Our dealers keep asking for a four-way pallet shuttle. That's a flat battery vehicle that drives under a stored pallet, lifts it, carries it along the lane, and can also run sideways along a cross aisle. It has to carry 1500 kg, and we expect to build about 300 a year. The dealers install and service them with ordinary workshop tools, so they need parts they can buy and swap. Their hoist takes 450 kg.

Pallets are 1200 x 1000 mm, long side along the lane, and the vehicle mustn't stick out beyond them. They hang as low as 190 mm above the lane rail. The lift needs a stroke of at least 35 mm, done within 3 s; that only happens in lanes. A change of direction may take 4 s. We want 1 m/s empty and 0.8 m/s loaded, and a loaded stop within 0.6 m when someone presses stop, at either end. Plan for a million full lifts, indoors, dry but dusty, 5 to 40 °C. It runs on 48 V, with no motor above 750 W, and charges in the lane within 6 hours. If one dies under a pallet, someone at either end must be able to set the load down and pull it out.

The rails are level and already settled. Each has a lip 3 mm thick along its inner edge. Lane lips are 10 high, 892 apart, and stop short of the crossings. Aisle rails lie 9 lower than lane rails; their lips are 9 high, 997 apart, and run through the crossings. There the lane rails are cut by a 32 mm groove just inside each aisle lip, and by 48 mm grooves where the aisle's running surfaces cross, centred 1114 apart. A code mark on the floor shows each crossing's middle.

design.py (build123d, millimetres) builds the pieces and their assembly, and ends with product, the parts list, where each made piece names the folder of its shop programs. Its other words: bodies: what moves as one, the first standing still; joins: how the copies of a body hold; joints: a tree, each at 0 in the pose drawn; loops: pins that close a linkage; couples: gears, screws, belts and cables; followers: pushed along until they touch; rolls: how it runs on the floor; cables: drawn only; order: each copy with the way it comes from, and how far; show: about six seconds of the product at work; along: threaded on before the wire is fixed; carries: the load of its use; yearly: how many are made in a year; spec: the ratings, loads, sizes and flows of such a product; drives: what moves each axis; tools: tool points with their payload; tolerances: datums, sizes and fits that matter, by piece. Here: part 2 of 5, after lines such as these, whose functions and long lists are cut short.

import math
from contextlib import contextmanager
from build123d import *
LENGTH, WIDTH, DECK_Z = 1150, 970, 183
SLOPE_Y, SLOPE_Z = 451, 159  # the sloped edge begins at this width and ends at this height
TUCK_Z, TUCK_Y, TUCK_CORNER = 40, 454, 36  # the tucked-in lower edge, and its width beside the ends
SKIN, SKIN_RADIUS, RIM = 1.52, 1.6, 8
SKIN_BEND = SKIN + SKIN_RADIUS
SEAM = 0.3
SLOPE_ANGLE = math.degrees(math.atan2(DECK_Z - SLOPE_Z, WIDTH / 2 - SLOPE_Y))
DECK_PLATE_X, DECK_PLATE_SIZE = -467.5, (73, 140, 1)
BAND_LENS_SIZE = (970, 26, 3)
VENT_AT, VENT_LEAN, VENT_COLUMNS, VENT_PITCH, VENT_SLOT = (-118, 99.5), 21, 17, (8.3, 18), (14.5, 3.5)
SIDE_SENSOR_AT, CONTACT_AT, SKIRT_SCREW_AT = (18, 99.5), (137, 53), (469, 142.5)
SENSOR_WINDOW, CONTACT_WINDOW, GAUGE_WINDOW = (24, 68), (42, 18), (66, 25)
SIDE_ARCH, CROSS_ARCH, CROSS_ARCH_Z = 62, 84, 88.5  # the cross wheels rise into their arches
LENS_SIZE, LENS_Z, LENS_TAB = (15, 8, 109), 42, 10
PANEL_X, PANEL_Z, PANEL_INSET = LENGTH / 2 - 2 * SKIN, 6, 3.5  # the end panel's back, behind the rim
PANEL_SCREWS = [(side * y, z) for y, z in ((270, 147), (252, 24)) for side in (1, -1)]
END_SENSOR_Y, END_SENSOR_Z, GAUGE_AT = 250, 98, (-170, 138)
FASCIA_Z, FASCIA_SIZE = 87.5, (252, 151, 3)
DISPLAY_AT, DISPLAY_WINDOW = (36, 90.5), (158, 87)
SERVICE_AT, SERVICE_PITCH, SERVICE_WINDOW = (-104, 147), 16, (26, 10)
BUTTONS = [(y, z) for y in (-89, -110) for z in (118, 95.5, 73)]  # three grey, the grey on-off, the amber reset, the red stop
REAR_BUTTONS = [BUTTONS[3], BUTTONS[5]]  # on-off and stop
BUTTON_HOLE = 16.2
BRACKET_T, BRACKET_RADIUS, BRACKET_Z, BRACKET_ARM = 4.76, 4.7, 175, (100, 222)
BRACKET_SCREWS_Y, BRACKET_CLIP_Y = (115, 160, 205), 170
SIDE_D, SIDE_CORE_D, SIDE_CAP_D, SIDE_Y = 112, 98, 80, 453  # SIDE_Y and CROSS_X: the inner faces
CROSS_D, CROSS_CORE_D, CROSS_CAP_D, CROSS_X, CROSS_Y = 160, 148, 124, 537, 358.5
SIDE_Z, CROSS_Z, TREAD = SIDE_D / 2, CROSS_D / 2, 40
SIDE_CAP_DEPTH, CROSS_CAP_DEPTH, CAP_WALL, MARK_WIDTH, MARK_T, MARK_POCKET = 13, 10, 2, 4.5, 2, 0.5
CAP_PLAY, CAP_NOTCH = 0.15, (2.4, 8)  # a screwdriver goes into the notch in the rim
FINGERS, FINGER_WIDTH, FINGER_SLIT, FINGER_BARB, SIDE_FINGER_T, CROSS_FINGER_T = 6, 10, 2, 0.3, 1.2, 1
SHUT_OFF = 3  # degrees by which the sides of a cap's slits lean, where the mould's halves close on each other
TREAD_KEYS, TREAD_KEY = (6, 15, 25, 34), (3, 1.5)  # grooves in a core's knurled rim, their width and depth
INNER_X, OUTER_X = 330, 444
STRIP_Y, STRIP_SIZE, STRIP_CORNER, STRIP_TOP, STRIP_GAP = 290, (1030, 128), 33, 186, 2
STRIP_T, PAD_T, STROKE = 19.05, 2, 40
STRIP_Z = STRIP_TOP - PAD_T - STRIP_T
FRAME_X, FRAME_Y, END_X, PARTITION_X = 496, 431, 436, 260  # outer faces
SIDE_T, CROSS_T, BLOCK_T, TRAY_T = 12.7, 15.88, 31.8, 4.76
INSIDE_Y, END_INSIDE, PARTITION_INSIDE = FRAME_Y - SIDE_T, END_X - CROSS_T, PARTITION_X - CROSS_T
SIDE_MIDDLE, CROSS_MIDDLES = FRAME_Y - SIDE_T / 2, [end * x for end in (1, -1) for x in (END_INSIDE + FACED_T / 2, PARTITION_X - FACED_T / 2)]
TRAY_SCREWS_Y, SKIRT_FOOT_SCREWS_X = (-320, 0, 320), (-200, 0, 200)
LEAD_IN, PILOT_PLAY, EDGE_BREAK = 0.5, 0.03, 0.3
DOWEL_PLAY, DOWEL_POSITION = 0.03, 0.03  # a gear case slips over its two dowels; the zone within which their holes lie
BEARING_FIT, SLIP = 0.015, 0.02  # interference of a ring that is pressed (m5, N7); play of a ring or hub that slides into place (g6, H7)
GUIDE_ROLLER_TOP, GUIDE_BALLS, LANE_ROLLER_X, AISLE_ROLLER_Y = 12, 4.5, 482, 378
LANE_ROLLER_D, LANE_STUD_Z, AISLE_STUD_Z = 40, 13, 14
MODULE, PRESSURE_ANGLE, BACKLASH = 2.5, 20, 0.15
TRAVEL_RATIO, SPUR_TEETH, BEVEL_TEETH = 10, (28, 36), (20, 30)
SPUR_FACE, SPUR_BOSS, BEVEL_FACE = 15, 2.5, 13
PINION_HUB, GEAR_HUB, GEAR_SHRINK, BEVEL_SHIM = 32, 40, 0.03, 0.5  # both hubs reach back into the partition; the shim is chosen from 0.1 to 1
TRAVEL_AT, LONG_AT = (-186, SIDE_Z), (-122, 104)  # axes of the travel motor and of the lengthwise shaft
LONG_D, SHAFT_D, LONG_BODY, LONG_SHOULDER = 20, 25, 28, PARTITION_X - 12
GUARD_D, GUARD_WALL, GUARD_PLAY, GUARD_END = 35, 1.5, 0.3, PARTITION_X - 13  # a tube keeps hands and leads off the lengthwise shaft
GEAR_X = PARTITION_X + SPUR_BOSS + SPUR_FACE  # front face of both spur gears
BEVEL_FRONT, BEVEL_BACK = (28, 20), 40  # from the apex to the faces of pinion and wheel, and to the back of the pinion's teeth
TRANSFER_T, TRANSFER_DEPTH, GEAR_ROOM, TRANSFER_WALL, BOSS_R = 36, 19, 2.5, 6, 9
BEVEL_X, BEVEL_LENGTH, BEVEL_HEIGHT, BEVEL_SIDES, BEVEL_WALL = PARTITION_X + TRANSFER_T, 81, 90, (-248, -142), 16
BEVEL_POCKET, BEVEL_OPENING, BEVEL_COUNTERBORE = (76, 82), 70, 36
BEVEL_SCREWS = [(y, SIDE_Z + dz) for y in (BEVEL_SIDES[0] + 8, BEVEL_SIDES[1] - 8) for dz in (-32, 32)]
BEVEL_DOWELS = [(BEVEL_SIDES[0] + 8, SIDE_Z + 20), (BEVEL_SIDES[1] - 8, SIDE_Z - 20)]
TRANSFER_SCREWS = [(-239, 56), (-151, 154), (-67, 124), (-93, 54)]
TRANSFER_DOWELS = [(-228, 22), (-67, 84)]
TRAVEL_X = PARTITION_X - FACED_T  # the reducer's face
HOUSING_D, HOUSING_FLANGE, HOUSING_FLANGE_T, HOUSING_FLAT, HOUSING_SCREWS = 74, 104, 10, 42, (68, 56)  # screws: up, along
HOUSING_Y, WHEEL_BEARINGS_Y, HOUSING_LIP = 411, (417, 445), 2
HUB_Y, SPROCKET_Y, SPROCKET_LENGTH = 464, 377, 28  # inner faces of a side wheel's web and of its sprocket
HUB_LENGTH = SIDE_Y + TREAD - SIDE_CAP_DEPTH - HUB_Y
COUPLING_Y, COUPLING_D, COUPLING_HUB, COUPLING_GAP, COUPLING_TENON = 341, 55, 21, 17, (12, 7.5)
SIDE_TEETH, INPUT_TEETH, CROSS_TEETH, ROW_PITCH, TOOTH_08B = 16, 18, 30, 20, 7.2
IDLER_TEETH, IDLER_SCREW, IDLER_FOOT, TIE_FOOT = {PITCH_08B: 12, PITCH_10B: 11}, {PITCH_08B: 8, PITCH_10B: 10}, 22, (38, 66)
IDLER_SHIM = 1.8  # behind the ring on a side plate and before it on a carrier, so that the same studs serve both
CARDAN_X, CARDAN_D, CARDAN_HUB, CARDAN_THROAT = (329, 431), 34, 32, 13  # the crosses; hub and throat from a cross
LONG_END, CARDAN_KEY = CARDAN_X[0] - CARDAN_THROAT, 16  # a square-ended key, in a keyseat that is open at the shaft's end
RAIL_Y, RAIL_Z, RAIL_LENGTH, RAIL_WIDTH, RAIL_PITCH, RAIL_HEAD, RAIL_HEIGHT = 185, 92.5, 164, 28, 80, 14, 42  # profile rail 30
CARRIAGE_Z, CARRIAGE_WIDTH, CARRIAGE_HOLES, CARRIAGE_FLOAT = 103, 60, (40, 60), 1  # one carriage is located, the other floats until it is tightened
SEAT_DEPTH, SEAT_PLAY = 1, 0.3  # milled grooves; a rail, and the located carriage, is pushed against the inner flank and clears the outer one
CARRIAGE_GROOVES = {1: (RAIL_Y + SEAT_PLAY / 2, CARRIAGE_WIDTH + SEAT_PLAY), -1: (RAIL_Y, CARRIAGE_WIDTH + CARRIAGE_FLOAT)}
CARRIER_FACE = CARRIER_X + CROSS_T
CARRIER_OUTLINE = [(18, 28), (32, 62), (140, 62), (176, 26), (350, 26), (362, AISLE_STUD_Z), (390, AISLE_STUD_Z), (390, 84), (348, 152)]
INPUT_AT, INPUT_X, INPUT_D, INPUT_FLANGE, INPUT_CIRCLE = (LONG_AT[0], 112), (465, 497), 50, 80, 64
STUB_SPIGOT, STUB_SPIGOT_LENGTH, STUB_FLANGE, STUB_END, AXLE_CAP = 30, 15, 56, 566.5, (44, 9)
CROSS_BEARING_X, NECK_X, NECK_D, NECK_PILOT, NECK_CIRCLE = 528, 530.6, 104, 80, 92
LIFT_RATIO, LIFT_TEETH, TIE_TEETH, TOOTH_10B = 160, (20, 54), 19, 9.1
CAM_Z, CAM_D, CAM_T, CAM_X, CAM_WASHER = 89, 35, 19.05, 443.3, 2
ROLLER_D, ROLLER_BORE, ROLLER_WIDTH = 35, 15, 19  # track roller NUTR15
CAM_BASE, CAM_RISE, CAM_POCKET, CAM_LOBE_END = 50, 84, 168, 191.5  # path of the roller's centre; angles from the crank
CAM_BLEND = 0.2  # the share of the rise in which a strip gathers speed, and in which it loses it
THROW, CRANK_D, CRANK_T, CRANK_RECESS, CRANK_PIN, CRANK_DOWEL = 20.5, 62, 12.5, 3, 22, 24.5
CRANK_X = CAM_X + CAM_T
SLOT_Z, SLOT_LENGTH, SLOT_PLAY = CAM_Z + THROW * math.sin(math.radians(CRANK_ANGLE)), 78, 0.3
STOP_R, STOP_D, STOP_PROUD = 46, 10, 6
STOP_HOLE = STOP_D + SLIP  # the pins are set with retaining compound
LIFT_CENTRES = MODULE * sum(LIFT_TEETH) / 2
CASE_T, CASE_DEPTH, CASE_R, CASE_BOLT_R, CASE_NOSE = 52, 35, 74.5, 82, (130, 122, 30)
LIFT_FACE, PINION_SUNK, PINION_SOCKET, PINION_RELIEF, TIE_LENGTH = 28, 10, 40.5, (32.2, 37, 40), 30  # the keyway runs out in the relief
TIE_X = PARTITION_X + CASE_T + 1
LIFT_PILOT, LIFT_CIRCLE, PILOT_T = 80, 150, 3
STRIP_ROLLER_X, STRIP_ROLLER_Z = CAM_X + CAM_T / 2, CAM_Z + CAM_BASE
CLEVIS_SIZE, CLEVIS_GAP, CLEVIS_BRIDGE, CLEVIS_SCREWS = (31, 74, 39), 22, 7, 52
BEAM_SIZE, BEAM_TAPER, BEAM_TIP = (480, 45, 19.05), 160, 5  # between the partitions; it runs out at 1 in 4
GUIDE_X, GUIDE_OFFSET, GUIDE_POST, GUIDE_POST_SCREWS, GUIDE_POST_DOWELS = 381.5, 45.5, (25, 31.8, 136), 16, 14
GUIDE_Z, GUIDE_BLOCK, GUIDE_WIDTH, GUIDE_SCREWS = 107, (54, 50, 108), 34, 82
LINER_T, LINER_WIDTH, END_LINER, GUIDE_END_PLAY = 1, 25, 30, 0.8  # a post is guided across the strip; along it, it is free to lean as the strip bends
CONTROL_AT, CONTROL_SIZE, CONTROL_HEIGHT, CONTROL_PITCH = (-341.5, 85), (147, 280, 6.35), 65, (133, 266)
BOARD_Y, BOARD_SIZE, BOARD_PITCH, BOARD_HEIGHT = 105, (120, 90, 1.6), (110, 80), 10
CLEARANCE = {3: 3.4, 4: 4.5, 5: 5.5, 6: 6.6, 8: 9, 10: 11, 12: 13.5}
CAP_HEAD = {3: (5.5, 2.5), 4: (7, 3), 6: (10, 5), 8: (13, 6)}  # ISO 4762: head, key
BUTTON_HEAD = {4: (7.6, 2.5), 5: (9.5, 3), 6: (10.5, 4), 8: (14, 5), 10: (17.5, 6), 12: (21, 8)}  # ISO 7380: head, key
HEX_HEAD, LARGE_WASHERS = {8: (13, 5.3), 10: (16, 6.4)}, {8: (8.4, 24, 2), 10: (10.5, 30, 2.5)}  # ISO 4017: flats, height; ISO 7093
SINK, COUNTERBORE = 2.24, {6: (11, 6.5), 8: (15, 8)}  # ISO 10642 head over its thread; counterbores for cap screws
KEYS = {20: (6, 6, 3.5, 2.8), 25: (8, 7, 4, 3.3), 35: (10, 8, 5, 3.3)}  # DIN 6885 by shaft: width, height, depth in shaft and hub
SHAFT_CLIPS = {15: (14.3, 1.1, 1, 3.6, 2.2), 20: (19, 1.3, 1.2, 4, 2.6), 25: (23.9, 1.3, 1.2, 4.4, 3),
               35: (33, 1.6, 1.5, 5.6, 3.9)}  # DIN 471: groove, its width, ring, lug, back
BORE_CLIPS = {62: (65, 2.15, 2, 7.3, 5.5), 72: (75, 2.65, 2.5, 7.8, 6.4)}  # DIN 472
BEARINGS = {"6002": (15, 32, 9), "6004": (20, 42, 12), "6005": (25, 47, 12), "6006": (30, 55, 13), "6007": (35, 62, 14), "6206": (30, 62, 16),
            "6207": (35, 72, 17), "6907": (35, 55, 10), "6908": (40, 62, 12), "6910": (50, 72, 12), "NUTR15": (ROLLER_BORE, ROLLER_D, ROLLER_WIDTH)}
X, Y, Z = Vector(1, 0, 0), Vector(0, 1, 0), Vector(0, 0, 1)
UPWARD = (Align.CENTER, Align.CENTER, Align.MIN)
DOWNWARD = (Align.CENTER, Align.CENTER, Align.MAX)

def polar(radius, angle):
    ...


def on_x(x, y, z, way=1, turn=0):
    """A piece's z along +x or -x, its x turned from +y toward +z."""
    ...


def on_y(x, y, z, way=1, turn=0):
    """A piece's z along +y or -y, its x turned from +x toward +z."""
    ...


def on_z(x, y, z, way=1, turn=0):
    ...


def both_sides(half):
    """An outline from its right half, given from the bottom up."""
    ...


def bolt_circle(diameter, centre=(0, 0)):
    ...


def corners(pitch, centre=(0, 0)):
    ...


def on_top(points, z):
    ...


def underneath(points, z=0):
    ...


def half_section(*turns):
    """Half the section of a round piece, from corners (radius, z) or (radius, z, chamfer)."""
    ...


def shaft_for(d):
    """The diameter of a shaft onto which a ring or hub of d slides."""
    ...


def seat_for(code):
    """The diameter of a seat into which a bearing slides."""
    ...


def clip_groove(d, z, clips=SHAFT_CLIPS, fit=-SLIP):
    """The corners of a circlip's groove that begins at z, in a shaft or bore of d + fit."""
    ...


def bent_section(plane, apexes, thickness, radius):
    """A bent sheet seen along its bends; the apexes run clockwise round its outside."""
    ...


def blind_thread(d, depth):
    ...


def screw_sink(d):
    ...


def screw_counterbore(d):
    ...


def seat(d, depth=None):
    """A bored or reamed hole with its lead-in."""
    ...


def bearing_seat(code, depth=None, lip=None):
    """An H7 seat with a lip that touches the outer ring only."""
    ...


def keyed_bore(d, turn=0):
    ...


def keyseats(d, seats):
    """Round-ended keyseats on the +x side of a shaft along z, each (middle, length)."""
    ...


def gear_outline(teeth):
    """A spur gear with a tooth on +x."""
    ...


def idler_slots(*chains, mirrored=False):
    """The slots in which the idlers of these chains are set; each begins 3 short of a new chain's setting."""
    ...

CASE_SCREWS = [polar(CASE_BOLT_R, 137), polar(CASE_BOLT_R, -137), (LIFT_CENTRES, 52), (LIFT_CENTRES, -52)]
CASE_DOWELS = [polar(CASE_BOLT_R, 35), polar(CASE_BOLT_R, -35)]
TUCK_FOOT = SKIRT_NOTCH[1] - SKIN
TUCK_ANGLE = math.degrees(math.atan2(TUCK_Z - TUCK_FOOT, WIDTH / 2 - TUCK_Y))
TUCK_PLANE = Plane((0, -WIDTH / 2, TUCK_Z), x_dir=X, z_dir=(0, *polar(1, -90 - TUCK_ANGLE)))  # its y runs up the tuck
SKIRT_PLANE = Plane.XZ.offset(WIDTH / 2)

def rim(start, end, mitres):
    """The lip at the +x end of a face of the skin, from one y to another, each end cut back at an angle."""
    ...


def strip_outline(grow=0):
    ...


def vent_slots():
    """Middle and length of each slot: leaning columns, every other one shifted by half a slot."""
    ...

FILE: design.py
def make_skirt():
    lens_x = LENGTH / 2 - LENS_SIZE[0] - SEAM
    with BuildPart() as skirt:
        apexes = [(-INSIDE_Y - SEAM, TUCK_FOOT), (-TUCK_Y, TUCK_FOOT), (-WIDTH / 2, TUCK_Z), (-WIDTH / 2, SLOPE_Z - SKIN_RADIUS)]
        extrude(bent_section(Plane.YZ, apexes, SKIN, SKIN_RADIUS), amount=LENGTH / 2 - SKIN_BEND, dir=X)
        with BuildSketch(TUCK_PLANE):  # the tuck is narrower beside the ends, and notched for the corner light
            with Locations((OUTER_X, -TUCK_CORNER)):
                Rectangle(LENGTH, WIDTH, align=(Align.MIN, Align.MAX))
            with Locations((lens_x, 0)):
                Rectangle(LENGTH, 5, align=(Align.MIN, Align.CENTER))
        extrude(amount=TUCK_CORNER, both=True, mode=Mode.SUBTRACT)
        with Locations(TUCK_PLANE):
            add(rim(-TUCK_CORNER, 0, (0, 90 - TUCK_ANGLE)))
        with BuildSketch(SKIRT_PLANE):
            with Locations((lens_x, TUCK_Z)):
                Rectangle(LENGTH, LENS_Z + LENS_SIZE[2] + SEAM - TUCK_Z, align=Align.MIN)
            with Locations(SKIRT_SCREW_AT):
                Circle(CLEARANCE[8] / 2)
        extrude(amount=-SKIN_BEND, mode=Mode.SUBTRACT)
        with BuildSketch(SKIRT_PLANE):  # one arch over each pair of wheels
            with Locations(((INNER_X + OUTER_X) / 2, SIDE_Z)):
                SlotCenterToCenter(OUTER_X - INNER_X, 2 * SIDE_ARCH)
                Rectangle(OUTER_X - INNER_X + 2 * SIDE_ARCH, SIDE_Z, align=(Align.CENTER, Align.MAX))
        extrude(amount=-SIDE_D, mode=Mode.SUBTRACT)
        mirror(about=Plane.YZ)
        with BuildSketch(SKIRT_PLANE):
            for middle, length in vent_slots():
                with Locations(middle):
                    SlotOverall(length, VENT_SLOT[1], rotation=90 - VENT_LEAN)
            for middle, size in ((SIDE_SENSOR_AT, SENSOR_WINDOW), (CONTACT_AT, CONTACT_WINDOW)):
                with Locations(middle):
                    Rectangle(*size)
        extrude(amount=-SKIN, mode=Mode.SUBTRACT)
        with Locations(*[(x, -SIDE_MIDDLE, TUCK_FOOT) for x in SKIRT_FOOT_SCREWS_X]):
            Hole(CLEARANCE[5] / 2, SKIN_BEND)
    return skirt.part


def panel_windows():
    with Locations((END_SENSOR_Y, END_SENSOR_Z), (-END_SENSOR_Y, END_SENSOR_Z)):
        Rectangle(*SENSOR_WINDOW, mode=Mode.SUBTRACT)
    with Locations(GAUGE_AT):
        Rectangle(*GAUGE_WINDOW, mode=Mode.SUBTRACT)


def control_openings(buttons=BUTTONS, display=True):
    if display:
        with Locations(DISPLAY_AT):
            Rectangle(*DISPLAY_WINDOW, mode=Mode.SUBTRACT)
    with Locations(SERVICE_AT):
        with GridLocations(0, SERVICE_PITCH, 1, 2):
            Rectangle(*SERVICE_WINDOW, mode=Mode.SUBTRACT)
    with Locations(*buttons):
        Circle(BUTTON_HOLE / 2, mode=Mode.SUBTRACT)


def make_end_panel():
    lens_y, lens_top = WIDTH / 2 - LENS_SIZE[1] - SEAM, LENS_Z + LENS_SIZE[2] + SEAM

    def on_tuck(y):
        return y, TUCK_Z - (WIDTH / 2 - y) * math.tan(math.radians(TUCK_ANGLE)) + PANEL_INSET / math.cos(math.radians(TUCK_ANGLE))

    def on_slope(y):
        return y, DECK_Z - (y - SLOPE_Y) * math.tan(math.radians(SLOPE_ANGLE)) - PANEL_INSET / math.cos(math.radians(SLOPE_ANGLE))

    edge = WIDTH / 2 - SKIN - SEAM
    with BuildPart() as panel:
        with BuildSketch():
            Polygon(*both_sides([(CROSS_Y - CROSS_ARCH, PANEL_Z), (CROSS_Y - CROSS_ARCH, CROSS_ARCH_Z), (CROSS_Y + CROSS_ARCH, CROSS_ARCH_Z),
                                 on_tuck(SLOPE_Y + 1), on_tuck(lens_y), (lens_y, lens_top), (edge, lens_top), on_slope(edge),
                                 (SLOPE_Y - PANEL_INSET * math.tan(math.radians(SLOPE_ANGLE / 2)), DECK_Z - PANEL_INSET)]), align=None)
            with Locations((CROSS_Y, CROSS_ARCH_Z), (-CROSS_Y, CROSS_ARCH_Z)):
                Circle(CROSS_ARCH, mode=Mode.SUBTRACT)
            with Locations((0, FASCIA_Z)):
                Rectangle(FASCIA_SIZE[0] + 2 * SEAM, FASCIA_SIZE[1] + 2 * SEAM, mode=Mode.SUBTRACT)
            panel_windows()
            with Locations(*PANEL_SCREWS):
                Circle(CLEARANCE[5] / 2, mode=Mode.SUBTRACT)
        extrude(amount=SKIN)
    return panel.part


def make_panel_bracket():
    """Drawn at the front end: two arms on the end plate, and a leg behind the panel that carries the controls."""
    top, narrow, wide = BRACKET_Z + BRACKET_T, CROSS_Y - CROSS_ARCH - 1, CROSS_Y - CROSS_ARCH + 7
    arms_from = -STRIP_SIZE[0] / 2 - 20
    leg = Plane.YZ.offset(-PANEL_X)
    with BuildPart() as bracket:
        section = bent_section(Plane.XZ, [(-PANEL_X, PANEL_Z + 2), (-PANEL_X, top), (-END_INSIDE, top)], BRACKET_T, BRACKET_RADIUS)
        extrude(section, amount=wide, both=True)
        with BuildSketch(Plane.XY.offset(top)):
            for start, end in ((-WIDTH, -BRACKET_ARM[1]), (-BRACKET_ARM[0], BRACKET_ARM[0]), (BRACKET_ARM[1], WIDTH)):
                with Locations((arms_from, (start + end) / 2)):
                    RectangleRounded(LENGTH, end - start, 6, align=(Align.MIN, Align.CENTER))
        extrude(amount=-BRACKET_T, mode=Mode.SUBTRACT)
        with on_top([(CROSS_T / 2 - END_X, side * y) for y in BRACKET_SCREWS_Y for side in (1, -1)], top):
            screw_sink(5)
        with BuildSketch(leg):
            Polygon(*both_sides([(narrow, 0), (narrow, 120), (wide, 135), (wide, top)]), align=None)
            panel_windows()
            control_openings()
            with Locations(*PANEL_SCREWS):
                Circle(5 / 2, mode=Mode.SUBTRACT)
            with Locations(*[hole for name, *place in ON_PANEL for hole in feet(name, *place)]):
                Circle(4 / 2, mode=Mode.SUBTRACT)
        extrude(amount=LENGTH, mode=Mode.INTERSECT)
    return bracket.part


def make_front_fascia():
    with BuildPart() as fascia:
        with BuildSketch():
            with Locations((0, FASCIA_Z)):
                Rectangle(*FASCIA_SIZE[:2])
            control_openings()
        extrude(amount=FASCIA_SIZE[2])
    return fascia.part


def make_rear_fascia():
    with BuildPart() as fascia:
        with BuildSketch():
            with Locations((0, FASCIA_Z)):
                Rectangle(*FASCIA_SIZE[:2])
            control_openings(REAR_BUTTONS, display=False)
        extrude(amount=FASCIA_SIZE[2])
    return fascia.part


def make_deck_plate():
    with BuildPart() as plate:
        with BuildSketch():
            RectangleRounded(*DECK_PLATE_SIZE[:2], 1.5)
        extrude(amount=DECK_PLATE_SIZE[2])
    return plate.part


def make_band_lens():
    with BuildPart() as lens:
        with BuildSketch():
            Rectangle(*BAND_LENS_SIZE[:2])
        extrude(amount=BAND_LENS_SIZE[2])
    return lens.part


def make_corner_lens():
    """Its outer corner lies on the z axis; a tab reaches behind the skirt."""
    long, deep, high = LENS_SIZE
    with BuildPart() as lens:
        with BuildSketch():
            Polygon((0, 0), (0, deep), (-long - LENS_TAB, deep), (-long - LENS_TAB, SKIN), (-long, SKIN), (-long, 0), align=None)
        extrude(amount=high / 2, both=True)
    return lens.part


# ============================================================================================== Wheels
def cap_dish(cap_d, depth, face):
    """Corners of the dish that takes a hub cap, from the wheel's face to its floor, with the groove for the cap's barbs."""
    r, floor = cap_d / 2, face - depth
    return (r, face, LEAD_IN), (r, floor + 2.1), (r + 0.6, floor + 2.1), (r + 0.6, floor + 0.5), (r, floor + 0.5), (r, floor)


def keyed_rim(core_d):
    """Corners of a core's rim, with the grooves that key the tread to it."""
    r, (width, depth) = core_d / 2, TREAD_KEY
    groove = ((r, -width / 2), (r - depth, -width / 2), (r - depth, width / 2), (r, width / 2))
    return (r, 0), *[(radius, z + up) for z in TREAD_KEYS for radius, up in groove], (r, TREAD)


def make_side_core():
    web, floor, recess = HUB_Y - SIDE_Y, TREAD - SIDE_CAP_DEPTH, HOUSING_D / 2 + 2
    with BuildPart() as core:
        revolve(half_section((recess, 0, LEAD_IN), *keyed_rim(SIDE_CORE_D), *cap_dish(SIDE_CAP_D, SIDE_CAP_DEPTH, TREAD),
                             (SHAFT_D / 2, floor, LEAD_IN), (SHAFT_D / 2, web, LEAD_IN), (recess, web)))
        extrude(keyed_bore(SHAFT_D), amount=TREAD, mode=Mode.SUBTRACT)
    return core.part


def make_cross_core():
    """z = 0 at the inner face of the rim; a neck behind it carries the sprocket."""
    _, bore, width = BEARINGS["6207"]
    neck, lip = NECK_X - CROSS_X, CROSS_BEARING_X - CROSS_X
    back, pilot, r = neck - TOOTH_08B, (NECK_PILOT - PILOT_PLAY) / 2, (bore - BEARING_FIT) / 2
    with BuildPart() as core:
        revolve(half_section((bore / 2 - 4, back), (pilot, back, LEAD_IN), (pilot, neck), (NECK_D / 2, neck), (NECK_D / 2, 0),
                             *keyed_rim(CROSS_CORE_D), *cap_dish(CROSS_CAP_D, CROSS_CAP_DEPTH, TREAD),
                             (r, TREAD - CROSS_CAP_DEPTH, LEAD_IN), *clip_groove(bore, lip + 2 * width, BORE_CLIPS, -BEARING_FIT)[::-1],
                             (r, lip), (bore / 2 - 4, lip)))
        with underneath(bolt_circle(NECK_CIRCLE), neck):
            blind_thread(6, 11)
    return core.part


def tread(d, core_d):
    """A little crowned."""
    with BuildPart() as ring:
        with BuildSketch(Plane.XZ) as section:
            with BuildLine():
                Polyline((d / 2 - 0.6, 0), *keyed_rim(core_d), (d / 2 - 0.6, TREAD))
                ThreePointArc((d / 2 - 0.6, TREAD), (d / 2, TREAD / 2), (d / 2 - 0.6, 0))
            make_face()
            fillet(section.vertices().group_by(Axis.X)[-1], 2)
        revolve()
    return ring.part


def make_side_tread():
    return tread(SIDE_D, SIDE_CORE_D)


def make_cross_tread():
    return tread(CROSS_D, CROSS_CORE_D)


def cap_rings(d):
    """Radii of a cap's rim, of its step and of its flat middle."""
    return [d / 2 - CAP_PLAY - n * d / 32 for n in range(3)]


def mark_outline(d, grow=0):
    reach = cap_rings(d)[2] - 2
    with BuildSketch() as outline:
        with Locations((reach / 2 + 0.5, 0)):
            SlotOverall(reach - 1 + 2 * grow, MARK_WIDTH + 2 * grow)
    return outline.sketch


def finger_fields(d, depth, width, draft, across=7):
    """Blocks of a width across a cap's skirt, one at each finger."""
    with BuildPart() as fields:
        with BuildSketch(Plane.XY.offset(-CAP_WALL)):
            with PolarLocations(d / 2, FINGERS, 180 / FINGERS):
                Rectangle(across, width)
        extrude(amount=CAP_WALL - depth, taper=draft)
    return fields.part


def hub_cap(d, depth, finger_t):
    """z = 0 at the wheel's face. Two steps lead down to the middle. The skirt centres it and stands on the dish's floor;
    thin fingers, slit from the skirt, snap into the core's groove."""
    edge, step, middle = cap_rings(d)
    crest, back = d / 2 + FINGER_BARB, edge - 0.2
    with BuildPart() as fingers:
        revolve(half_section((edge - 0.1, -CAP_WALL), (edge, 2.15 - depth), (crest, 1.7 - depth), (crest, 1.4 - depth), (back, -depth),
                             (edge - finger_t + 0.05, -depth), (edge - finger_t - 0.1, -CAP_WALL)))
        add(finger_fields(d, depth, FINGER_WIDTH, SHUT_OFF), mode=Mode.INTERSECT)
    with BuildPart() as cap:
        revolve(half_section((0, -2), (middle - 0.5, -2), (middle, -1), (step - 0.5, -1), (step, 0), (back, 0), (edge, 1.55 - depth), (back, -depth),
                             (edge - 1.8, -depth), (edge - 2.2, -CAP_WALL), (middle, -2 - CAP_WALL), (0, -2 - CAP_WALL)))
        fillet(cap.edges().filter_by(GeomType.CIRCLE).filter_by_position(Axis.Z, -CAP_WALL, -CAP_WALL).sort_by(SortBy.RADIUS)[-1], CAP_WALL / 2)
        add(finger_fields(d, depth, FINGER_WIDTH + 2 * FINGER_SLIT, -SHUT_OFF), mode=Mode.SUBTRACT)
        add(fingers.part)
        with BuildSketch():
            with Locations((-edge, 0)):
                Rectangle(2 * CAP_NOTCH[0], CAP_NOTCH[1])
        extrude(amount=-depth, mode=Mode.SUBTRACT)
        with BuildSketch(Plane.XY.offset(-2)):
            add(mark_outline(d, 0.1))
        extrude(amount=-MARK_POCKET, mode=Mode.SUBTRACT)
    return cap.part


def make_side_cap():
    return hub_cap(SIDE_CAP_D, SIDE_CAP_DEPTH, SIDE_FINGER_T)


def make_cross_cap():
    return hub_cap(CROSS_CAP_D, CROSS_CAP_DEPTH, CROSS_FINGER_T)


def hub_mark(d):
    """A raised bar that shows from afar whether the wheel turns."""
    with BuildPart() as mark:
        extrude(mark_outline(d), amount=MARK_T)
    return mark.part


def make_side_mark():
    return hub_mark(SIDE_CAP_D)


def make_cross_mark():
    return hub_mark(CROSS_CAP_D)


# ============================================================================================== Travel drive
def make_wheel_housing():
    """z = 0 on the side plate, x up. The flat on its flange clears the guide roller and the rail's lip."""
    _, bore, width = BEARINGS["6206"]
    back, lip, pilot = HOUSING_Y - FRAME_Y, WHEEL_BEARINGS_Y[1] + width - FRAME_Y, (HOUSING_D - PILOT_PLAY) / 2
    r, groove = seat_for("6206") / 2, WHEEL_BEARINGS_Y[0] - FRAME_Y - BORE_CLIPS[bore][1]
    with BuildPart() as housing:
        revolve(half_section((r, back, LEAD_IN), (pilot, back, 1), (pilot, 0), (HOUSING_FLANGE / 2, 0),
                             (HOUSING_FLANGE / 2, HOUSING_FLANGE_T, LEAD_IN), (HOUSING_D / 2, HOUSING_FLANGE_T),
                             (HOUSING_D / 2, lip + HOUSING_LIP, LEAD_IN), (bore / 2 - 3, lip + HOUSING_LIP), (bore / 2 - 3, lip), (r, lip),
                             *clip_groove(bore, groove, BORE_CLIPS, SLIP)[::-1]))
        with Locations((-HOUSING_FLAT, 0)):
            Box(HOUSING_FLANGE, HOUSING_FLANGE, HOUSING_FLANGE, align=(Align.MAX, Align.CENTER, Align.CENTER), mode=Mode.SUBTRACT)
        with on_top(corners(HOUSING_SCREWS), HOUSING_FLANGE_T):
            screw_counterbore(6)
    return housing.part


WHEEL_KEY, SPROCKET_KEY = (HUB_Y + HUB_LENGTH / 2, HUB_LENGTH), (SPROCKET_Y + SPROCKET_LENGTH / 2, 25)  # middle, length
COUPLING_KEY = (COUPLING_Y + (COUPLING_GAP + COUPLING_HUB) / 2, 18)
WHEEL_KEYSEAT = (WHEEL_KEY[0] + 4, WHEEL_KEY[1] + 8)  # open at the wheel's end


def wheel_shaft(start, seats):
    """z is the distance from the vehicle's middle."""
    journal, width = BEARINGS["6206"][0] + BEARING_FIT, BEARINGS["6206"][2]
    r, end, shoulder = shaft_for(SHAFT_D) / 2, HUB_Y + HUB_LENGTH - 0.5, SPROCKET_Y + SPROCKET_LENGTH
    collar = (WHEEL_BEARINGS_Y[0] + width, WHEEL_BEARINGS_Y[1])
    with BuildPart() as shaft:
        revolve(half_section((0, start), (r, start, LEAD_IN), *clip_groove(SHAFT_D, SPROCKET_Y - SHAFT_CLIPS[SHAFT_D][1]), (r, shoulder),
                             (journal / 2, shoulder, LEAD_IN), (journal / 2, collar[0]), (18, collar[0]), (18, collar[1]), (journal / 2, collar[1]),
                             (journal / 2, HUB_Y, LEAD_IN), (r, HUB_Y), (r, end, LEAD_IN), (0, end)))
        extrude(keyseats(SHAFT_D, [WHEEL_KEYSEAT, *seats]), amount=r, mode=Mode.SUBTRACT)
        with Locations((0, 0, end)):
            blind_thread(10, 20)
    return shaft.part


def make_wheel_shaft():
    return wheel_shaft(SPROCKET_Y - 4, [SPROCKET_KEY])


def make_driven_shaft():
    return wheel_shaft(COUPLING_Y + COUPLING_GAP / 2, [SPROCKET_KEY, COUPLING_KEY])


BEVEL_KEY = (TRAVEL_AT[0] - BEVEL_FRONT[1] - 15, 25)
CROSS_SHAFT_KEYS = [BEVEL_KEY] + [(side * (2 * COUPLING_Y - COUPLING_KEY[0]), COUPLING_KEY[1]) for side in (1, -1)]


def make_cross_shaft():
    r, end = shaft_for(SHAFT_D) / 2, COUPLING_Y - COUPLING_GAP / 2
    with BuildPart() as shaft:
        revolve(half_section((0, -end), (r, -end, LEAD_IN), (r, end, LEAD_IN), (0, end)))
        extrude(keyseats(SHAFT_D, CROSS_SHAFT_KEYS), amount=SHAFT_D, mode=Mode.SUBTRACT)
    return shaft.part


GEAR_KEY = (-(GEAR_X + LONG_SHOULDER) / 2, 28)
CARDAN_KEY_IN, CARDAN_KEYSEAT = CARDAN_KEY / 2 + 0.5, (6.5, 26)  # their middles from the shaft's end
LONG_SHAFT_KEYS = [(end * (LONG_END - CARDAN_KEYSEAT[0]), CARDAN_KEYSEAT[1]) for end in (1, -1)]


def make_long_shaft():
    """The gear is warmed and shrunk onto its seat, which carries the drive both ways without play; the key secures it."""
    r, gear, body = shaft_for(LONG_D) / 2, (SHAFT_D + GEAR_SHRINK) / 2, LONG_BODY / 2
    with BuildPart() as shaft:
        revolve(half_section((0, -LONG_END), (r, -LONG_END, LEAD_IN), (r, -GEAR_X), (gear, -GEAR_X, LEAD_IN), (gear, -LONG_SHOULDER),
                             (body, -LONG_SHOULDER), (body, LONG_SHOULDER, 1), (r, LONG_SHOULDER), (r, LONG_END, LEAD_IN), (0, LONG_END)))
        extrude(keyseats(LONG_D, LONG_SHAFT_KEYS), amount=LONG_D, mode=Mode.SUBTRACT)
        extrude(keyseats(SHAFT_D, [GEAR_KEY]), amount=SHAFT_D, mode=Mode.SUBTRACT)
    return shaft.part


def make_shaft_guard():
    with BuildPart() as tube:
        with BuildSketch():
            Circle(GUARD_D / 2)
            Circle(GUARD_D / 2 - GUARD_WALL, mode=Mode.SUBTRACT)
        extrude(amount=GUARD_END, both=True)
    return tube.part


PINION_LENGTH, GEAR_LENGTH = GEAR_X - TRAVEL_X - PILOT_T - BEVEL_SHIM, GEAR_X - LONG_SHOULDER


def spur_gear(teeth, bore, hub, length):
    """z = 0 at the hub's end, which bears on a shoulder."""
    with BuildPart() as gear:
        with BuildSketch(Plane.XY.offset(length - SPUR_FACE)):
            add(gear_outline(teeth))
        extrude(amount=SPUR_FACE)
        Cylinder(hub / 2, length - SPUR_FACE, align=UPWARD)
        with Locations((0, 0, length), on_z(0, 0, 0, -1)):
            seat(bore)
        extrude(keyed_bore(bore), amount=length, mode=Mode.SUBTRACT)
    return gear.part


def make_travel_pinion():
    return spur_gear(SPUR_TEETH[0], LONG_D, PINION_HUB, PINION_LENGTH)


def make_travel_gear():
    return spur_gear(SPUR_TEETH[1], SHAFT_D, GEAR_HUB, GEAR_LENGTH)


def tip_radius(teeth):
    return MODULE * (teeth + 2) / 2


def transfer_outline():
    with BuildSketch() as outline:
        with Locations((sum(BEVEL_SIDES) / 2, SIDE_Z)):
            RectangleRounded(BEVEL_SIDES[1] - BEVEL_SIDES[0], BEVEL_HEIGHT, 3)
        with Locations(LONG_AT):
            Circle(tip_radius(SPUR_TEETH[1]) + GEAR_ROOM + TRANSFER_WALL)
        with Locations(*TRANSFER_SCREWS[1:], TRANSFER_DOWELS[1]):
            Circle(BOSS_R)
        offset(amount=11)
        offset(amount=-11)  # rounds the inside corners for the cutter
    return outline.sketch


def gear_room(centres_and_radii):
    with BuildSketch() as room:
        for centre, radius in centres_and_radii:
            with Locations(centre):
                Circle(radius)
        fillet([corner for corner in room.vertices() if abs(corner.Y - centres_and_radii[0][0][1]) > 1
                and abs(corner.Y - centres_and_radii[1][0][1]) > 1], 5)
    return room.sketch


def make_transfer_case():
    """Open toward the partition at z = TRANSFER_T; x and y are the vehicle's y and z."""
    floor = TRANSFER_T - TRANSFER_DEPTH
    with BuildPart() as case:
        extrude(transfer_outline(), amount=TRANSFER_T)
        with BuildSketch(Plane.XY.offset(floor)):
            add(gear_room([(at, tip_radius(teeth) + GEAR_ROOM) for at, teeth in zip((TRAVEL_AT, LONG_AT), SPUR_TEETH)]))
        extrude(amount=TRANSFER_DEPTH, mode=Mode.SUBTRACT)
        with on_top([LONG_AT], floor):
            bearing_seat("6004")
        with on_top([TRAVEL_AT], floor):
            seat(seat_for("6907"))  # the bevel pinion passes through it, and its bearing floats in it
        with underneath([TRAVEL_AT]):
            Hole(BEVEL_OPENING / 2, BEVEL_X - INNER_X + BEVEL_BACK)
        with on_top(TRANSFER_SCREWS, TRANSFER_T):
            blind_thread(6, 12)
        with on_top(TRANSFER_DOWELS, TRANSFER_T):
            seat(6 + DOWEL_PLAY, 10)
        with underneath(BEVEL_SCREWS):
            blind_thread(6, 12)
        with underneath(BEVEL_DOWELS):
            seat(6, 8)
    return case.part


def make_bevel_case():
    """Open toward the transfer case at z = BEVEL_LENGTH; x and y are the vehicle's y and z."""
    middle, width = sum(BEVEL_SIDES) / 2, BEVEL_SIDES[1] - BEVEL_SIDES[0]
    shaft = BEVEL_X + BEVEL_LENGTH - INNER_X
    with BuildPart() as case:
        with BuildSketch():
            with Locations((middle, SIDE_Z)):
                Rectangle(width, BEVEL_HEIGHT)
        extrude(amount=BEVEL_LENGTH)
        with BuildSketch(Plane.XY.offset(BEVEL_LENGTH)):
            with Locations((middle, SIDE_Z)):
                RectangleRounded(width - 2 * BEVEL_WALL, BEVEL_POCKET[1], 12)
        extrude(amount=-BEVEL_POCKET[0], mode=Mode.SUBTRACT)
        for y, way in zip(BEVEL_SIDES, (-1, 1)):
            with Locations(on_x(y, SIDE_Z, shaft, way)):
                bearing_seat("6005")
        with underneath(BEVEL_SCREWS):
            CounterBoreHole(CLEARANCE[6] / 2, COUNTERBORE[6][0] / 2, BEVEL_COUNTERBORE)
        with on_top(BEVEL_DOWELS, BEVEL_LENGTH):
            seat(6 + DOWEL_PLAY, 10)
    return case.part


def sleeve(bore, outside, length):
    with BuildPart() as ring:
        revolve(half_section((bore / 2, 0, LEAD_IN), (outside / 2, 0, LEAD_IN), (outside / 2, length, LEAD_IN), (bore / 2, length, LEAD_IN)))
    return ring.part

def make_bevel_spacer():
    return sleeve(SHAFT_D + 0.2, 32, BEVEL_SIDES[1] - BEARINGS["6005"][2] - TRAVEL_AT[0] + BEVEL_FRONT[1])


IDLER_BORE, _, IDLER_WIDTH = BEARINGS["6002"]
IDLER_SHOULDER = NECK_X - TOOTH_08B / 2 - ROW_PITCH - IDLER_WIDTH / 2 - CARRIER_FACE
IDLER_STUDS = {  # height of the shoulder, shim, screw
    "Idler stud": (IDLER_SHOULDER, IDLER_SHIM, 8), "Long idler stud": (IDLER_SHOULDER + ROW_PITCH, IDLER_SHIM, 8),
    "Tie idler stud": (TIE_X + TIE_LENGTH - (TOOTH_10B + IDLER_WIDTH) / 2 - PARTITION_X, 0, 10)}


def make_idler_stud(name):
    """z = 0 on the plate, where a screw through the slot clamps it."""
    shoulder, shim, screw = IDLER_STUDS[name]
    r, neck, groove = shaft_for(IDLER_BORE) / 2, IDLER_FOOT / 2, shoulder + IDLER_WIDTH + shim
    foot = [(TIE_FOOT[0] / 2, 0, LEAD_IN), (TIE_FOOT[0] / 2, TIE_FOOT[1], 3), (neck, TIE_FOOT[1])] if name == "Tie idler stud" else [(neck, 0, LEAD_IN)]
    with BuildPart() as stud:
        revolve(half_section((0, 0), *foot, (neck, shoulder), (r, shoulder), *clip_groove(IDLER_BORE, groove), (r, groove + 3, LEAD_IN), (0, groove + 3)))
        with underneath([(0, 0)]):
            blind_thread(screw, screw + 10)
    return stud.part


# ============================================================================================== Carriers of the cross wheels
def make_carrier():
    with BuildPart() as carrier:
        with BuildSketch() as flat:
            Polygon(*both_sides(CARRIER_OUTLINE), align=None)
            fillet(flat.vertices(), 5)
            with Locations((STRIP_Y, SLOT_Z), (-STRIP_Y, SLOT_Z)):
                SlotOverall(SLOT_LENGTH, ROLLER_D + SLOT_PLAY, mode=Mode.SUBTRACT)
            idler_slots("Near chain", "Far chain", mirrored=True)
        extrude(amount=CROSS_T)
        for side, (groove_y, groove_width) in CARRIAGE_GROOVES.items():  # all twice, so that one carrier serves both ends
            drive = (side * INPUT_AT[0], INPUT_AT[1])
            with Locations((side * groove_y, CARRIAGE_Z)):
                Box(groove_width, 2 * RAIL_LENGTH, SEAT_DEPTH, align=UPWARD, mode=Mode.SUBTRACT)
            with on_top([drive], CROSS_T):
                seat(INPUT_D)
            with on_top(bolt_circle(INPUT_CIRCLE, drive), CROSS_T):
                Hole(6 / 2)
            with on_top([(side * CROSS_Y, CROSS_Z)], CROSS_T):
                seat(STUB_SPIGOT)
            with on_top(corners(CARRIAGE_HOLES, (side * RAIL_Y, CARRIAGE_Z)), CROSS_T):
                screw_counterbore(8)
            with Locations(on_y(side * AISLE_ROLLER_Y, AISLE_STUD_Z, CROSS_T / 2, -1)):
                blind_thread(8, 14)
    return carrier.part


def make_stub_axle():
    """z = 0 on the carrier's outer face."""
    journal, _, width = BEARINGS["6207"]
    shoulder, end, spigot = CROSS_BEARING_X - CARRIER_FACE, STUB_END - CARRIER_FACE, (STUB_SPIGOT - PILOT_PLAY) / 2
    with BuildPart() as axle:
        revolve(half_section((0, -STUB_SPIGOT_LENGTH), (spigot, -STUB_SPIGOT_LENGTH, LEAD_IN), (spigot, 0), (STUB_FLANGE / 2, 0),
                             (STUB_FLANGE / 2, 6), (22, 12), (22, shoulder), (shaft_for(journal) / 2, shoulder),
                             *clip_groove(journal, shoulder + 2 * width), (shaft_for(journal) / 2, end, LEAD_IN), (0, end)))
        with underneath([(0, 0)], -STUB_SPIGOT_LENGTH):
            blind_thread(12, 30)
    return axle.part


def make_axle_cap():
    """Behind the carrier; its screw draws the stub axle's flange tight."""
    d, thickness = AXLE_CAP
    with BuildPart() as cap:
        revolve(half_section((0, 0), (d / 2, 0), (d / 2, thickness, 1), (0, thickness)))
        with Locations((0, 0, thickness)):
            screw_sink(12)
    return cap.part


def make_sprocket_spacer():
    """Sets the near wheel's sprocket one row further in; z = 0 at its pilot's end."""
    pilot, length = (NECK_PILOT - PILOT_PLAY) / 2, TOOTH_08B + ROW_PITCH
    floor = ROW_PITCH - 0.3
    with BuildPart() as spacer:
        revolve(half_section((35, 0), (pilot, 0, LEAD_IN), (pilot, TOOTH_08B), (NECK_D / 2, TOOTH_08B), (NECK_D / 2, length),
                             (NECK_PILOT / 2, length, LEAD_IN), (NECK_PILOT / 2, floor), (35, floor)))
        with on_top(bolt_circle(NECK_CIRCLE), length):
            Hole(CLEARANCE[6] / 2)
    return spacer.part


def make_input_housing():
    """z = 0 at its inner end; a bearing goes in from each end."""
    _, bore, width = BEARINGS["6004"]
    length, flange, pilot, r = INPUT_X[1] - INPUT_X[0], CARRIER_FACE - INPUT_X[0], (INPUT_D - PILOT_PLAY) / 2, seat_for("6004") / 2
    with BuildPart() as housing:
        revolve(half_section((r, 0, LEAD_IN), (pilot, 0, LEAD_IN), (pilot, flange), (INPUT_FLANGE / 2, flange), (INPUT_FLANGE / 2, length, LEAD_IN),
                             (r, length, LEAD_IN), (r, length - width), (bore / 2 - 3, length - width), (bore / 2 - 3, width), (r, width)))
        with on_top(bolt_circle(INPUT_CIRCLE), length):
            screw_sink(6)
    return housing.part


INPUT_SPROCKET_X = NECK_X - TOOTH_08B - ROW_PITCH
INPUT_START = CARDAN_X[1] + CARDAN_THROAT
INPUT_KEYS = [(INPUT_START + CARDAN_KEYSEAT[0], CARDAN_KEYSEAT[1]), ((INPUT_SPROCKET_X + NECK_X) / 2, 25)]


def make_input_shaft():
    """z is the distance from the vehicle's middle."""
    r, start, end = shaft_for(LONG_D) / 2, INPUT_START, NECK_X + 3.5
    with BuildPart() as shaft:
        revolve(half_section((0, start), (r, start, LEAD_IN), *clip_groove(LONG_D, INPUT_X[0] - SHAFT_CLIPS[LONG_D][1]), (r, INPUT_X[1]),
                             (13, INPUT_X[1]), (13, INPUT_SPROCKET_X), (r, INPUT_SPROCKET_X), *clip_groove(LONG_D, NECK_X), (r, end, LEAD_IN), (0, end)))
        extrude(keyseats(LONG_D, INPUT_KEYS), amount=LONG_D, mode=Mode.SUBTRACT)
    return shaft.part


# ============================================================================================== Lift drive
CAM_END = CRANK_X + CRANK_RECESS
CAM_KEY_LENGTH = 18  # square-ended, so that it bears along the whole cam; its keyseat is open at the shaft's end
CAMSHAFT_KEYS = [(PARTITION_X + CASE_T / 2, 40)] + [(end * (STRIP_ROLLER_X + 4), 2 * CAM_KEY_LENGTH) for end in (1, -1)]


def make_camshaft():
    """It slides through its bearings, gear and cams; the cranks seat on its ends."""
    r = shaft_for(CAM_D) / 2
    with BuildPart() as shaft:
        revolve(half_section((0, -CAM_END), (r, -CAM_END, LEAD_IN), (r, CAM_END, LEAD_IN), (0, CAM_END)))
        extrude(keyseats(CAM_D, CAMSHAFT_KEYS), amount=CAM_D, mode=Mode.SUBTRACT)
        with Locations((0, 0, CAM_END), on_z(0, 0, -CAM_END, -1)):
            blind_thread(10, 18)
    return shaft.part


def cam_flank(share):
    """The flank under the roller after a share of the rise, and the flank's direction. Between its blends the strip rises evenly,
    which asks the least torque."""
    angle, speed, from_end = CAM_RISE * (0.5 - share), STROKE / (1 - CAM_BLEND), min(share, 1 - share)
    blend = min(from_end / CAM_BLEND, 1)
    risen = speed * (from_end * blend - CAM_BLEND * blend ** 2 / 2)
    radius = CAM_BASE + (risen if share < 0.5 else STROKE - risen)
    slope = speed * blend / math.radians(CAM_RISE)
    normal = angle + math.degrees(math.atan2(slope, radius))
    return Vector(*polar(radius, angle)) - Vector(*polar(ROLLER_D / 2, normal)), Vector(*polar(1, normal - 90))


def make_cam():
    """Its crank lies on +x. Low dwell, rise, high dwell, and a pocket for the roller behind the lobe."""
    low, high, pocket = CAM_BASE - ROLLER_D / 2, CAM_BASE + STROKE - ROLLER_D / 2, ROLLER_D / 2 + 1
    flank = [cam_flank(n / 20) for n in range(21)]
    pocket_end = Vector(*polar(low + pocket, CAM_POCKET)) + Vector(*polar(pocket, CAM_POCKET + 100))
    with BuildPart() as cam:
        with BuildSketch() as flat:
            with BuildLine():
                Spline(*[point for point, _ in flank], tangents=(flank[0][1], flank[-1][1]))
                ThreePointArc(flank[-1][0], polar(high, -90), polar(high, CAM_LOBE_END))
                Line(polar(high, CAM_LOBE_END), pocket_end)
                RadiusArc(pocket_end, polar(low, CAM_POCKET), -pocket)
                ThreePointArc(polar(low, CAM_POCKET), polar(low, 90), flank[0][0])
            make_face()
            fillet(flat.vertices().sort_by(Axis.X)[0], 1.5)
        extrude(amount=CAM_T)
        for at, d in (((0, 0), CAM_D), ((-CRANK_DOWEL, 0), 8), ((0, -STOP_R), STOP_HOLE)):
            with on_top([at], CAM_T):
                seat(d)
            with underneath([at]):
                seat(d)
        extrude(keyed_bore(CAM_D, -90), amount=CAM_T, mode=Mode.SUBTRACT)
    return cam.part


def make_cam_spacer():
    """A plain washer lies under it at the front; at the rear a wave washer takes up what the frame's length strays."""
    return sleeve(CAM_D + 0.2, 43, CAM_X - END_X - CAM_WASHER)


def make_crank():
    with BuildPart() as crank:
        revolve(half_section((0, CRANK_RECESS), (CAM_D / 2, CRANK_RECESS), (CAM_D / 2, 0, LEAD_IN), (CRANK_D / 2, 0), (CRANK_D / 2, CRANK_T), (0, CRANK_T)))
        with Locations((0, 0, CRANK_T)):
            screw_sink(10)
        with underneath([(-CRANK_DOWEL, 0)]):
            seat(8)
        r = shaft_for(ROLLER_BORE) / 2
        pin = half_section((0, 0), (r, 0), *clip_groove(ROLLER_BORE, ROLLER_WIDTH), (r, CRANK_PIN, LEAD_IN), (0, CRANK_PIN))
        revolve(Pos(THROW, 0, CRANK_T) * pin, axis=Axis((THROW, 0, 0), Z))
    return crank.part


def make_lift_gear():
    """z = 0 against the partition's bearing; its long hub runs in the case."""
    hub = (BEARINGS["6910"][0] + BEARING_FIT) / 2
    start = (CASE_DEPTH - LIFT_FACE + 1) / 2
    with BuildPart() as gear:
        with BuildSketch(Plane.XY.offset(start)):
            add(gear_outline(LIFT_TEETH[1]))
        extrude(amount=LIFT_FACE)
        revolve(half_section((0, 0), (23.5, 0), (23.5, start), (28, start), (28, CASE_DEPTH), (hub, CASE_DEPTH), (hub, CASE_T, LEAD_IN), (0, CASE_T)))
        with Locations((0, 0, CASE_T), on_z(0, 0, 0, -1)):
            seat(CAM_D)
        extrude(keyed_bore(CAM_D), amount=CASE_T, mode=Mode.SUBTRACT)
    return gear.part


PINION_X = PARTITION_X - PINION_SUNK
TIE_KEY = (TIE_X + TIE_LENGTH / 2 - PINION_X, 25)


def make_lift_pinion():
    """Cut on its shaft. z = 0 at the socket that takes the reducer's shaft."""
    front, back, width = BEARINGS["6908"][0] + BEARING_FIT, BEARINGS["6006"][0] + BEARING_FIT, BEARINGS["6908"][2]
    floor, shoulder, r = PINION_SUNK + CASE_DEPTH, TIE_X - PINION_X, shaft_for(SHAFT_D) / 2
    end = shoulder + TIE_LENGTH + 4
    with BuildPart() as pinion:
        revolve(half_section((0, 0), (front / 2, 0, LEAD_IN), (front / 2, width), (21.5, width), (21.5, floor - 1), (18, floor - 1), (18, floor),
                             (back / 2, floor), (back / 2, shoulder, LEAD_IN), (r, shoulder), *clip_groove(SHAFT_D, shoulder + TIE_LENGTH),
                             (r, end, LEAD_IN), (0, end)))
        with BuildSketch(Plane.XY.offset(width + 1)):
            add(gear_outline(LIFT_TEETH[0]))
        extrude(amount=LIFT_FACE + 2)
        with underneath([(0, 0)]):
            seat(SHAFT_D, PINION_SOCKET)
        relief, start, finish = PINION_RELIEF
        with Locations((0, 0, start)):
            Cylinder(relief / 2, finish - start, align=UPWARD, mode=Mode.SUBTRACT)
        extrude(keyed_bore(SHAFT_D), amount=start, mode=Mode.SUBTRACT)
        extrude(keyseats(SHAFT_D, [TIE_KEY]), amount=r, mode=Mode.SUBTRACT)
    return pinion.part


def lift_case_outline():
    with BuildSketch() as outline:
        Circle(CASE_R)
        with Locations((CASE_NOSE[0], 0)):
            RectangleRounded(CASE_NOSE[0], *CASE_NOSE[1:], align=(Align.MAX, Align.CENTER))
        with Locations(*CASE_SCREWS[:2]):
            Circle(BOSS_R)
        offset(amount=11)
        offset(amount=-11)  # rounds the inside corners for the cutter
    return outline.sketch


def make_lift_case():
    """Open toward the partition at z = CASE_T; the camshaft lies on the z axis."""
    floor = CASE_T - CASE_DEPTH
    with BuildPart() as case:
        extrude(lift_case_outline(), amount=CASE_T)
        with BuildSketch(Plane.XY.offset(floor)):
            add(gear_room([((0, 0), tip_radius(LIFT_TEETH[1]) + 1.5), ((LIFT_CENTRES, 0), BEARINGS["6908"][1] / 2 + 1)]))
        extrude(amount=CASE_DEPTH, mode=Mode.SUBTRACT)
        for x, code in ((0, "6910"), (LIFT_CENTRES, "6006")):
            with Locations((x, 0, floor)):
                bearing_seat(code)
        with on_top(CASE_SCREWS, CASE_T):
            blind_thread(8, 17)
        with on_top(CASE_DOWELS, CASE_T):
            seat(8 + DOWEL_PLAY, 12)
    return case.part


# ============================================================================================== Lifting strips
CLEVIS_HOLES = corners((2 * STRIP_ROLLER_X, CLEVIS_SCREWS))
STRIP_POSTS = [(end * GUIDE_X, GUIDE_OFFSET) for end in (1, -1)]
POST_HOLES = [(x, y + n * GUIDE_POST_SCREWS / 2) for x, y in STRIP_POSTS for n in (-1, 1)]
POST_DOWELS = [(x + n * GUIDE_POST_DOWELS / 2, y) for x, y in STRIP_POSTS for n in (-1, 1)]


def make_strip():
    """Clevises and posts are screwed to it from below"""
    with BuildPart() as strip:
        extrude(strip_outline(), amount=STRIP_T)
        with Locations(*CLEVIS_HOLES, *POST_HOLES):
            Hole(8 / 2)
        with underneath(POST_DOWELS):
            seat(6)
    return strip.part


def make_strip_pad():
    with BuildPart() as pad:
        extrude(strip_outline(), amount=PAD_T)
    return pad.part


def make_beam():
    """Welded on edge under a strip, which lies along y = 0. The welds run round its tips, and are ground there to blend into the strip."""
    long, deep, thickness = BEAM_SIZE
    with BuildPart() as beam:
        with BuildSketch() as flat:
            Polygon(*both_sides([(long / 2 - BEAM_TAPER, -deep), (long / 2, -BEAM_TIP), (long / 2, 0)]), align=None)
            fillet(flat.vertices().group_by(Axis.Y)[0], 100)
        extrude(amount=thickness / 2, both=True)
    return beam.part


def make_clevis():
    """z = 0 under the strip."""
    wide, long, high = CLEVIS_SIZE
    with BuildPart() as clevis:
        Box(wide, long, high, align=DOWNWARD)
        with Locations((0, 0, -CLEVIS_BRIDGE)):
            Box(CLEVIS_GAP, long, high, align=DOWNWARD, mode=Mode.SUBTRACT)
        with Locations(on_x(wide / 2, 0, STRIP_ROLLER_Z - STRIP_Z)):
            seat(ROLLER_BORE)
        with underneath([(0, n * CLEVIS_SCREWS / 2) for n in (-1, 1)], -CLEVIS_BRIDGE):
            screw_sink(8)
    return clevis.part


def make_roller_pin():
    r, half = shaft_for(ROLLER_BORE) / 2, CLEVIS_SIZE[0] / 2
    with BuildPart() as pin:
        revolve(half_section((0, -half), (r, -half, LEAD_IN), (r, half, LEAD_IN), (0, half)))
    return pin.part


def make_guide_post():
    """z = 0 under the strip. Two dowels locate it, and two long screws of class 12.9 draw it up."""
    with BuildPart() as post:
        Box(*GUIDE_POST, align=DOWNWARD)
        chamfer(post.faces().sort_by(Axis.Z)[0].edges(), 1)
        with GridLocations(0, GUIDE_POST_SCREWS, 1, 2):
            Hole(CLEARANCE[8] / 2)
        with GridLocations(GUIDE_POST_DOWELS, 0, 2, 1):
            seat(6, 10)
    return post.part


GUIDE_FLOOR = GUIDE_POST[0] / 2 + GUIDE_END_PLAY + LINER_T


def make_guide_block():
    """A channel round the post, whose axis is z; the face against the end plate looks along +x."""
    face, toward_post = END_INSIDE - GUIDE_X, (Align.MAX, Align.CENTER, Align.CENTER)
    with BuildPart() as block:
        with Locations((face, 0)):
            Box(*GUIDE_BLOCK, align=toward_post)
        with Locations((GUIDE_FLOOR, 0)):
            Box(GUIDE_BLOCK[0], GUIDE_WIDTH, GUIDE_BLOCK[2], align=toward_post, mode=Mode.SUBTRACT)
        with Locations(*[on_x(face, 0, n * GUIDE_SCREWS / 2) for n in (-1, 1)]):
            blind_thread(10, 16.5)
    return block.part


# ============================================================================================== Bought: fasteners
def hex_socket(key, top, depth):
    with BuildSketch(Plane.XY.offset(top - depth)) as socket:
        RegularPolygon(key / 2, 6, major_radius=False)
    return socket.sketch


def make_cap_screw(d, length):
    head, key = CAP_HEAD[d]
    with BuildPart() as screw:
        revolve(half_section((0, -length), (d / 2, -length, 0.5), (d / 2, 0), (head / 2, 0), (head / 2, d, d / 10), (0, d)))
        extrude(hex_socket(key, d, 0.55 * d), amount=d, mode=Mode.SUBTRACT)
    return screw.part


def make_button_screw(d, length):
    head, key = BUTTON_HEAD[d]
    high = 0.55 * d
    with BuildPart() as screw:
        with BuildSketch(Plane.XZ):
            with BuildLine():
                Polyline((0.4 * d, high), (0, high), (0, -length), (d / 2 - 0.5, -length), (d / 2, 0.5 - length), (d / 2, 0), (head / 2, 0), (head / 2, 0.15 * high))
                RadiusArc((head / 2, 0.15 * high), (0.4 * d, high), -0.6 * head)
            make_face()
        revolve()
        extrude(hex_socket(key, high, 0.6 * high), amount=d, mode=Mode.SUBTRACT)
    return screw.part


def make_sunk_screw(d, length):
    with BuildPart() as screw:
        revolve(half_section((0, -length), (d / 2, -length, 0.5), (d / 2, (1 - SINK) * d / 2), (SINK * d / 2, 0), (0, 0)))
        extrude(hex_socket(BUTTON_HEAD[d][1], 0, 0.4 * d), amount=d, mode=Mode.SUBTRACT)
    return screw.part


def make_hex_screw(d, length):
    flats, high = HEX_HEAD[d]
    with BuildPart() as screw:
        with BuildSketch():
            RegularPolygon(flats / 2, 6, major_radius=False)
        extrude(amount=high)
        revolve(half_section((0, -length), (d / 2, -length, 0.6), (d / 2, 0), (0, 0)))
    return screw.part


def make_set_screw(d, length):
    with BuildPart() as screw:
        revolve(half_section((0, -length), (d / 2, -length, 0.6), (d / 2, 0), (0, 0)))
        extrude(hex_socket(d / 2, 0, 0.4 * length), amount=d, mode=Mode.SUBTRACT)
    return screw.part


def make_ring(bore, outside, height):
    """A washer or, without a bore, a disc magnet."""
    with BuildPart() as ring:
        Cylinder(outside / 2, height, align=UPWARD)
        if bore:
            Hole(bore / 2)
    return ring.part


def make_wave_washer():
    """Three waves, at its working height."""
    bore, outside, sheet = 35.6, 42.6, 0.5
    with BuildPart() as washer:
        for half in (0, 180):
            for angle in range(half, half + 181, 15):
                height = sheet / 2 + (CAM_WASHER - sheet) * (1 + math.cos(math.radians(3 * angle))) / 2
                with BuildSketch(Plane.XZ.rotated((0, 0, angle))):
                    with Locations(((bore + outside) / 4, height)):
                        Rectangle((outside - bore) / 2, sheet)
            loft(ruled=True)
    return washer.part


def make_dowel(d, length):
    with BuildPart() as dowel:
        revolve(half_section((0, 0), (d / 2, 0, d / 10), (d / 2, length, d / 10), (0, length)))
    return dowel.part


def make_key(shaft, length):
    """Drawn in its keyseat, on the +x side of a shaft along z."""
    with BuildPart() as key:
        extrude(keyseats(shaft, [(0, length)]), amount=KEYS[shaft][1])
    return key.part


def make_square_key(shaft, length):
    width, height, depth, _ = KEYS[shaft]
    with BuildPart() as key:
        with BuildSketch(Plane.YZ.offset(shaft / 2 - depth)):
            Rectangle(width, length)
        extrude(amount=height)
    return key.part


def make_shaft_clip(d):
    groove, _, thickness, lug, back = SHAFT_CLIPS[d]
    with BuildPart() as clip:
        with BuildSketch():
            with Locations((0, 0.2 * back)):
                Circle(groove / 2 + 0.8 * back)
            with Locations((0, -groove / 2)):
                Rectangle(3 * lug, 2 * lug)
            Circle(groove / 2 + lug, mode=Mode.INTERSECT)
            Circle(groove / 2, mode=Mode.SUBTRACT)
            Rectangle(lug, d, align=(Align.CENTER, Align.MAX), mode=Mode.SUBTRACT)
            with Locations((lug, -groove / 2 - lug / 4), (-lug, -groove / 2 - lug / 4)):
                Circle(lug / 4.5, mode=Mode.SUBTRACT)
        extrude(amount=thickness)
    return clip.part


def make_bore_clip(d):
    groove, _, thickness, lug, back = BORE_CLIPS[d]
    with BuildPart() as clip:
        with BuildSketch():
            Circle(groove / 2)
            with Locations((0, -0.2 * back)):
                Circle(groove / 2 - 0.8 * back, mode=Mode.SUBTRACT)
            with Locations((0, -groove / 2)):
                Rectangle(2.6 * lug, 2 * lug)
            Circle(groove / 2, mode=Mode.INTERSECT)
            Rectangle(1.1 * lug, d, align=(Align.CENTER, Align.MAX), mode=Mode.SUBTRACT)
            with Locations((0.9 * lug, 0.55 * lug - groove / 2), (-0.9 * lug, 0.55 * lug - groove / 2)):
                Circle(lug / 6, mode=Mode.SUBTRACT)
        extrude(amount=thickness)
    return clip.part


STANDOFFS = {3: (5.5, BOARD_HEIGHT, 7, 6), 4: (7, CONTROL_HEIGHT, 9, 0)}  # across flats, length, depth of thread, stud at the foot


def make_standoff(d):
    flats, length, depth, stud = STANDOFFS[d]
    with BuildPart() as standoff:
        with BuildSketch():
            RegularPolygon(flats / 2, 6, major_radius=False)
        extrude(amount=length)
        with Locations((0, 0, length)):
            Hole(d / 2, depth)
        if stud:
            Cylinder(d / 2, stud, align=DOWNWARD)
        else:
            with underneath([(0, 0)]):
                Hole(d / 2, depth)
    return standoff.part
